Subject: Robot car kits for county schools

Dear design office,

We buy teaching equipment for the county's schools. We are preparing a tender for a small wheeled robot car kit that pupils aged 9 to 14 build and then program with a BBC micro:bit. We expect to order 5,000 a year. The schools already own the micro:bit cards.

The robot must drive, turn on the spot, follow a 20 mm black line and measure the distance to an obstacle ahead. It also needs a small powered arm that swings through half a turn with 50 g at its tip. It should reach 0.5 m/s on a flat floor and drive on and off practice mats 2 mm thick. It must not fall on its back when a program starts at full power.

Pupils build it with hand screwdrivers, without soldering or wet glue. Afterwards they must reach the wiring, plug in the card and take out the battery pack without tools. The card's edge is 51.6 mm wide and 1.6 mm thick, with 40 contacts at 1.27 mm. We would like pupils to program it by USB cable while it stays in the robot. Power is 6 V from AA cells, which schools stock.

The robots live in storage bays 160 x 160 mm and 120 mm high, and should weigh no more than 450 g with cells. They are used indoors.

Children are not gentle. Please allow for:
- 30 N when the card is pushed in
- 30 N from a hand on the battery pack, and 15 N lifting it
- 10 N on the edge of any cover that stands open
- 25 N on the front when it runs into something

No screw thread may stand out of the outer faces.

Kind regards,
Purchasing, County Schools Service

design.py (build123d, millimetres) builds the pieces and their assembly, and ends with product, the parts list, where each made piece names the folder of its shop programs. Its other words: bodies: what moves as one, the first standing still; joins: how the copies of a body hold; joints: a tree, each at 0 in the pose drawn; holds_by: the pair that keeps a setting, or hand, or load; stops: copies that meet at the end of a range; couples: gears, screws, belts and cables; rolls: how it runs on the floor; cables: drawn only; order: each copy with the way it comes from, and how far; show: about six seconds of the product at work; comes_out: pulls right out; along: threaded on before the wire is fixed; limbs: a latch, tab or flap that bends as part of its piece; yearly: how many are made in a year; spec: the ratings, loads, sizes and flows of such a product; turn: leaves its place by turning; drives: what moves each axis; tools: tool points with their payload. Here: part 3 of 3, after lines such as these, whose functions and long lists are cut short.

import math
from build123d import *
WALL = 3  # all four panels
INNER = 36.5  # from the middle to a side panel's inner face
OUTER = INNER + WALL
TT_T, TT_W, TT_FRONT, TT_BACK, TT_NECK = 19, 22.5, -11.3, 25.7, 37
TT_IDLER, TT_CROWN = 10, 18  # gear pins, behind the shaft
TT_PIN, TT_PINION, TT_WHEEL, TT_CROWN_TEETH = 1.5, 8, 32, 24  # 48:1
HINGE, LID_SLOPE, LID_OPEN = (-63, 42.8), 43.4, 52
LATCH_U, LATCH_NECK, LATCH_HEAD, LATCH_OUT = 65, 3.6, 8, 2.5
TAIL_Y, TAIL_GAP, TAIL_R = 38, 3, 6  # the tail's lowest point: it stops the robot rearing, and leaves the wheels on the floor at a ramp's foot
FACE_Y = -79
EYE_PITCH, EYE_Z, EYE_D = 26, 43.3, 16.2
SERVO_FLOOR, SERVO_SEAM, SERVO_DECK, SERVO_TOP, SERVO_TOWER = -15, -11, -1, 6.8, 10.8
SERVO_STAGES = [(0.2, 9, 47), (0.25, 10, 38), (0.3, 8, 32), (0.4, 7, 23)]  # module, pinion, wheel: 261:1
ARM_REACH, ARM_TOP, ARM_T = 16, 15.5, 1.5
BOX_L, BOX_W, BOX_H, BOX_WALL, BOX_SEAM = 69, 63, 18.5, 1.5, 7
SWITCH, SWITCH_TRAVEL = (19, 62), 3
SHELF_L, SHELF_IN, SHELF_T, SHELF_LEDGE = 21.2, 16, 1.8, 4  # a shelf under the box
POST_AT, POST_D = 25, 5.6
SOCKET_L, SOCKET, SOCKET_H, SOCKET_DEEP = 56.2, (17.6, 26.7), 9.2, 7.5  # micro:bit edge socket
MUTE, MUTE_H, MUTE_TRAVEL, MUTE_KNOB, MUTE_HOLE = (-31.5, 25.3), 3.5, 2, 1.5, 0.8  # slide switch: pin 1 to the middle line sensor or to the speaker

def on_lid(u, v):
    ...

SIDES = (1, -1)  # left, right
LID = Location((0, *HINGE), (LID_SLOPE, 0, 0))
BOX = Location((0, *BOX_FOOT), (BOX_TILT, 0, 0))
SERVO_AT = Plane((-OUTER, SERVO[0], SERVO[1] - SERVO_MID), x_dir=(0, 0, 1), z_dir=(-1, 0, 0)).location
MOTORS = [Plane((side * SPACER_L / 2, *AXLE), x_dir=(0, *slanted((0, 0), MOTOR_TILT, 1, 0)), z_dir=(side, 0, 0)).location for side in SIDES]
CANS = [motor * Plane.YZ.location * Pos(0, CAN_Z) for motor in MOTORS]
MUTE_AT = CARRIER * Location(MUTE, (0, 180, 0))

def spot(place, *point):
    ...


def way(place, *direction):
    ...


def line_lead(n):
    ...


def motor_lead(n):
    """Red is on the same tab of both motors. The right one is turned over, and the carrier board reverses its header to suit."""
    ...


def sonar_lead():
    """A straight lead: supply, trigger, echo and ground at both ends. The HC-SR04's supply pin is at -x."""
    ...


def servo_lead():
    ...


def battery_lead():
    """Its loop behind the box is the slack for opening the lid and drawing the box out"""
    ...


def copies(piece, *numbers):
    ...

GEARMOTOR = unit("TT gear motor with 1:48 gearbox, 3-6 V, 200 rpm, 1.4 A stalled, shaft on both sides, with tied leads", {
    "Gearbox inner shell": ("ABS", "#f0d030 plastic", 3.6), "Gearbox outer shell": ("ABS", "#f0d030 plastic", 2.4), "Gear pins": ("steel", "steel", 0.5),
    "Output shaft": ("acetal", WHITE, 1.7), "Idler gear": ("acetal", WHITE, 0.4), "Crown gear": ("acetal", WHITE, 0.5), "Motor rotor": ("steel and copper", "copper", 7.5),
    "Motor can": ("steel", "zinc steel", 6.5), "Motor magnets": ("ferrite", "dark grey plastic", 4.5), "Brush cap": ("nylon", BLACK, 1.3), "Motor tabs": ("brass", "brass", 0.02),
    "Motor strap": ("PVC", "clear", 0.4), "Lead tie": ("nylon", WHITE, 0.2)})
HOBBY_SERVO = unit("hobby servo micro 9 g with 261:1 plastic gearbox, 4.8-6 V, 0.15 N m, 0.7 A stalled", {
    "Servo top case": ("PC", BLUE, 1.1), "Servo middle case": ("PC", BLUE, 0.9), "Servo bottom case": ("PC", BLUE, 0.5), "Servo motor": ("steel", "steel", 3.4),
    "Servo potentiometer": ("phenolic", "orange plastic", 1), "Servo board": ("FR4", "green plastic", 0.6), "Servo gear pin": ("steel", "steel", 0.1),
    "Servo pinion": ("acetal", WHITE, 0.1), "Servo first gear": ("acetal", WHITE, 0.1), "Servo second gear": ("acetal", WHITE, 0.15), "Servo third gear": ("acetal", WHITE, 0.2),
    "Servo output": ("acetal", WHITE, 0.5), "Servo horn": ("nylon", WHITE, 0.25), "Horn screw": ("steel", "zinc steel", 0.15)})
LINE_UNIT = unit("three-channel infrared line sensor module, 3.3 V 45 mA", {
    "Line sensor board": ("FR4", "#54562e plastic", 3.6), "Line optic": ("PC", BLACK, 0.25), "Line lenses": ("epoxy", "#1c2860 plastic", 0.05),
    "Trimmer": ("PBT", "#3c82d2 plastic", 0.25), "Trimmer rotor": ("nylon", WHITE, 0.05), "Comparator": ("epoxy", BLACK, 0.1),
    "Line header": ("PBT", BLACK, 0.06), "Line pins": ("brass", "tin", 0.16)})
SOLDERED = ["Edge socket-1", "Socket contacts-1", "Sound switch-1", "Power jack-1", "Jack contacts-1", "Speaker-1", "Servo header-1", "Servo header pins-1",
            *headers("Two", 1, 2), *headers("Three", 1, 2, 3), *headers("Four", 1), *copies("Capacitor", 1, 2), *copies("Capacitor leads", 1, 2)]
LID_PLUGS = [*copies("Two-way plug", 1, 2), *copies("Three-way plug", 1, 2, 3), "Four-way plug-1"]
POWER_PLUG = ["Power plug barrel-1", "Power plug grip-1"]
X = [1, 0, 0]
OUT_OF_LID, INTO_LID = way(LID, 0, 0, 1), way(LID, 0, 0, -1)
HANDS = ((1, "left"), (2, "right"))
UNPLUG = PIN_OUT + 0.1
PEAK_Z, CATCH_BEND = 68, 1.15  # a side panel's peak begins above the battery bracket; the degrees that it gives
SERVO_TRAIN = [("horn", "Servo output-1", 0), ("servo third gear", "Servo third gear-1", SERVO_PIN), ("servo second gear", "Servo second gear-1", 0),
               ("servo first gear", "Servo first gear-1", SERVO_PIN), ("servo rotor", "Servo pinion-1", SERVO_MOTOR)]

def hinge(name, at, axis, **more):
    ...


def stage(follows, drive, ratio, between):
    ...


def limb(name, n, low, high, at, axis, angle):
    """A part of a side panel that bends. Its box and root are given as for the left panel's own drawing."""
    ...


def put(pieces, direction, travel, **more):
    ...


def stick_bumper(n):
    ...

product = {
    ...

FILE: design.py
    "joints": [
        *[hinge(f"{hand} wheel", spot(MOTORS[n - 1], 0, 0, TT_T / 2), X) for n, hand in HANDS],
        hinge("horn", spot(SERVO_AT, 0, 0, SERVO_TOWER), X, range=[-90, 90]),
        # The lid is swung by hand: shut, its nibs hold it; open, it leans past upright with its heels on the side panels' lugs
        hinge("lid", (0, *HINGE), X, range=[0, LID_OPEN], holds_by="hand", after={f"{hand} catch": CATCH_BEND for _, hand in HANDS}),
        {"name": "battery", "type": "slide", "on": "frame", "moves": "battery", "at": spot(BOX, 0, 0, BOX_H / 2), "axis": way(BOX, 0, 1, 0), "range": [0, POST_AT + POST_D],
         "comes_out": True, "holds_by": ["Bumper-1", "Battery lid-1"]},
        {"name": "switch", "type": "slide", "on": "battery", "moves": "switch", "at": spot(BOX, *SWITCH, BOX_H), "axis": X, "range": [0, SWITCH_TRAVEL],
         "holds_by": ["Switch knob-1", "Battery case-1"]},
        {"name": "sound", "type": "slide", "on": "lid", "moves": "sound", "at": spot(MUTE_AT, 0, 0, MUTE_H), "axis": way(MUTE_AT, 0, 1, 0), "range": [0, MUTE_TRAVEL],
         "holds_by": ["Sound switch knob-1", "Sound switch-1"]},
        *[hinge(f"{hand} {body}", spot(MOTORS[n - 1], x, 0, TT_T / 2), X) for n, hand in HANDS for body, x in (("idler", TT_IDLER), ("crown", TT_CROWN))],
        *[hinge(f"{hand} rotor", spot(CANS[n - 1], 0, 0, TT_NECK), way(CANS[n - 1], 0, 0, SIDES[n - 1])) for n, hand in HANDS],
        *[hinge(body, spot(SERVO_AT, x, 0, 0), X) for body, _, x in SERVO_TRAIN[1:]],
    ],
    "limbs": [
        *[limb("catch", n, (HINGE[0], PEAK_Z, -SHELF_IN), (TAIL_Y, 2 * PEAK_Z, 2 * WALL), (on_lid(LATCH_U, 0)[0], PEAK_Z, WALL / 2), [0, 1, 0], CATCH_BEND) for n, _ in HANDS],
    ],
    "stops": [
        {"joint": "lid", "at": 0, "between": ["Top panel-1", "Left side panel-1"]},
        *[{"joint": "lid", "at": LID_OPEN, "between": ["Top panel-1", f"{hand} side panel-1"]} for hand in ("Left", "Right")],
        {"joint": "battery", "at": 0, "between": ["Battery case-1", "Left side panel-1"]},
        *[{"joint": "switch", "at": at, "between": ["Switch knob-1", "Battery case-1"]} for at in (0, SWITCH_TRAVEL)],
        *[{"joint": "sound", "at": at, "between": ["Sound switch knob-1", "Sound switch-1"]} for at in (0, MUTE_TRAVEL)],
    ],

    "couples": [
        *[couple for n, hand in HANDS for couple in (
            stage(f"{hand} idler", f"{hand} wheel", -TT_WHEEL / TT_PINION, [f"Idler gear-{n}", f"Output shaft-{n}"]),
            stage(f"{hand} crown", f"{hand} idler", -TT_WHEEL / TT_PINION, [f"Crown gear-{n}", f"Idler gear-{n}"]),
            stage(f"{hand} rotor", f"{hand} crown", TT_CROWN_TEETH / TT_PINION, [f"Motor rotor-{n}", f"Crown gear-{n}"]))],
        *[stage(fast[0], slow[0], -wheel / pinion, [fast[1], slow[1]]) for slow, fast, (_, pinion, wheel) in zip(SERVO_TRAIN, SERVO_TRAIN[1:], reversed(SERVO_STAGES))],
    ],
    "drives": [
        *[{"joint": f"{hand} wheel", "by": [f"Gearbox outer shell-{n}", f"Output shaft-{n}"], "rated": 0.02, "peak": 0.08, "speed": 1200, "brake": False} for n, hand in HANDS],
        {"joint": "horn", "by": ["Servo top case-1", "Servo output-1"], "rated": 0.05, "peak": 0.15, "speed": 500, "brake": False},
    ],
    "tools": [{"on": "Servo horn-1", "at": spot(SERVO_AT, ARM_REACH - 1.8, 0, ARM_TOP), "payload_kg": 0.05}],  # a card or printed attachment
    "rolls": {"along": [0, -1, 0], "wheels": [[f"{hand} wheel", f"Tyre-{n}"] for n, hand in HANDS]},
    # Rails
    #   VM, 6 V, sagging to 4.2 V at 1.9 A with all three motors stalled: four AA cells, a 2 A resettable fuse and the slide switch in their box
    #       (the only stop; it cuts every drive), the black two-core lead, the barrel jack, a second such fuse and a reverse-polarity transistor.
    #   3.3 V, 100 mA: a low-dropout regulator on the carrier board, for the micro:bit (sold apart), the logic, the line sensors and the sonar.
    # Loads
    #   Left and right motor, 0.45 A at rated torque and 1 A stalled: channels A and B of the TB6612FNG (1.2 A, 3.2 A peak), pins 13 to 16,
    #       a red and black pair each. A resettable fuse in each pair holds 0.5 A and cuts a held wheel off.
    #   Servo, 0.7 A stalled, with its own driver and potentiometer: VM, and pin 12 through 1 kilohm, the brown, red and orange lead.
    #   Line sensors: 3.3 V and pins 0, 1 and 2, a white, red and black lead each.
    #   Speaker, 160 mA: VM and a transistor; the sound switch gives it pin 1 in place of the middle line sensor.
    #   Sonar: 3.3 V, trigger and echo on pin 8, four single wires.
    "cables": [*battery_lead(), *motor_lead(0), *motor_lead(1), *servo_lead(), *line_lead(0), *line_lead(1), *line_lead(2), *sonar_lead()],
    "order": [
        {"group": "lid", "steps": [
            {"put": ["Carrier board-1"]},
            put([*SOLDERED[:3], "Sound switch knob-1"], OUT_OF_LID, 15),
            put(SOLDERED[3:], INTO_LID, 10),
            put(["Solder-1"], OUT_OF_LID, 5),
            put(["Top panel-1"], OUT_OF_LID, 30),
            put(copies("Board rivet", 1, 2, 3, 4), INTO_LID, 15),
            put(POWER_PLUG, [-1, 0, 0], 35)]},  # the empty battery box lies by on its lead from here on
        {"group": "face", "steps": [
            {"put": ["Face plate-1"]},
            {"group": "sonar", "steps": [
                {"put": ["Sonar board-1", *copies("Sonar can", 1, 2), *copies("Sonar mesh", 1, 2), "Sonar chips-1", "Sonar crystal-1", "Sonar header-1", "Sonar pins-1"]},
                put(["Four-way plug-2"], [0, 0, -1], 10)]},
            put(["@sonar"], [0, 1, 0], 15),
            {"group": "line sensor", "steps": [
                {"put": ["Line sensor board-1", *[copy for piece in list(LINE_UNIT)[1:] for copy in copies(piece, 1, 2, 3)]]},
                put(copies("Three-way plug", 4, 5, 6), [0, 1, 0], 10)]},
            put(["@line sensor"], [0, 1, 0], 20)]},
        {"group": "left side", "steps": [{"put": ["Left side panel-1"]}, stick_bumper(1), put([f"{piece}-1" for piece in GEARMOTOR], [-1, 0, 0], 30)]},
        {"put": ["Right side panel-1"]},
        stick_bumper(2),
        put([f"{piece}-2" for piece in GEARMOTOR], X, 30),
        put(copies("Spacer", 1, 2), X, 15),
        put(copies("Motor screw", 3, 4), [-1, 0, 0], 35),
        put(["@face"], X, 15),
        # The lid goes in open, and stands open on its heels until the left side is on
        {"put": ["@lid"], "turn": {"at": (0, *HINGE), "axis": X, "angle": LID_OPEN - 2}, "path": [[OUTER - INNER + 4, 0, 0], [0, 0, 70]]},
        put(["@left side"], X, 35),
        put(copies("Motor screw", 1, 2), X, 35),
        put([f"{piece}-1" for piece in HOBBY_SERVO], [-1, 0, 0], 20),
        put(copies("Servo screw", 1, 2), [-1, 0, 0], 15),
        {"put": LID_PLUGS, "path": [way(LID, 0, -UNPLUG, 0), way(LID, 0, 0, -80)]},
        {"put": ["Servo plug-1"], "path": [[UNPLUG, 0, 0], way(LID, 0, 0, -4), [-12, 0, 0], way(LID, 0, 50, 0)]},
        *[step for n, hand in HANDS for step in (
            {"group": f"{hand} wheel", "steps": [{"put": [f"Hub-{n}"]}, put([f"Tyre-{n}"], [SIDES[n - 1], 0, 0], 30)]},  # the tyre is stretched over the flange
            put([f"@{hand} wheel"], [SIDES[n - 1], 0, 0], 15))],
        {"group": "battery", "steps": [
            {"put": ["Battery case-1", "Battery contacts-1", "Battery PTC-1", "Switch knob-1"]},
            put(copies("Cell", 1, 2, 3, 4), way(BOX, 0, 0, -1), 20),
            put(["Battery lid-1"], way(BOX, 0, 0, -1), 15),
            put(["Battery lid screw-1"], way(BOX, 0, 0, -1), 15)]},
        put(["@battery"], way(BOX, 0, 1, 0), 50),
    ],
    "show": [
        {"move": {"switch": SWITCH_TRAVEL}, "seconds": 0.4},
        {"move": {"roll": 210}, "seconds": 1.6},
        {"move": {"horn": 90}, "seconds": 0.6},
        {"move": {"horn": -60}, "seconds": 0.7},
        {"move": {"roll": 0, "horn": 0}, "seconds": 1.4},
        {"move": {"lid": LID_OPEN}, "seconds": 0.8},
        {"move": {"lid": 0}, "seconds": 0.7},
    ],
    "spec": {
        "grams": 370,
        "volts": 6,
        "size": [134.5, None, 103],
        "loads": [
            {"on": "Edge socket-1", "newtons": 30, "way": way(LID, 0, -1, 0), "at": spot(LID, 0, SOCKET[1], WALL)},  # plugging in the micro:bit
            {"on": "Battery case-1", "newtons": 30, "way": way(BOX, 0, 0, -1), "at": spot(BOX, 0, SWITCH[1], BOX_H)},  # a hand on the box's end
            {"on": "Battery lid-1", "newtons": 15, "way": way(BOX, 0, 0, 1), "at": spot(BOX, 0, SWITCH[1], 0)},  # a hand that lifts it there
            {"joint": "lid", "newtons": 10},  # a push on the open lid's edge
            {"on": "Face plate-1", "newtons": 25, "way": [0, 1, 0], "at": (0, FACE_Y, EYE_Z)},  # running into something at full speed
        ],
    },
}
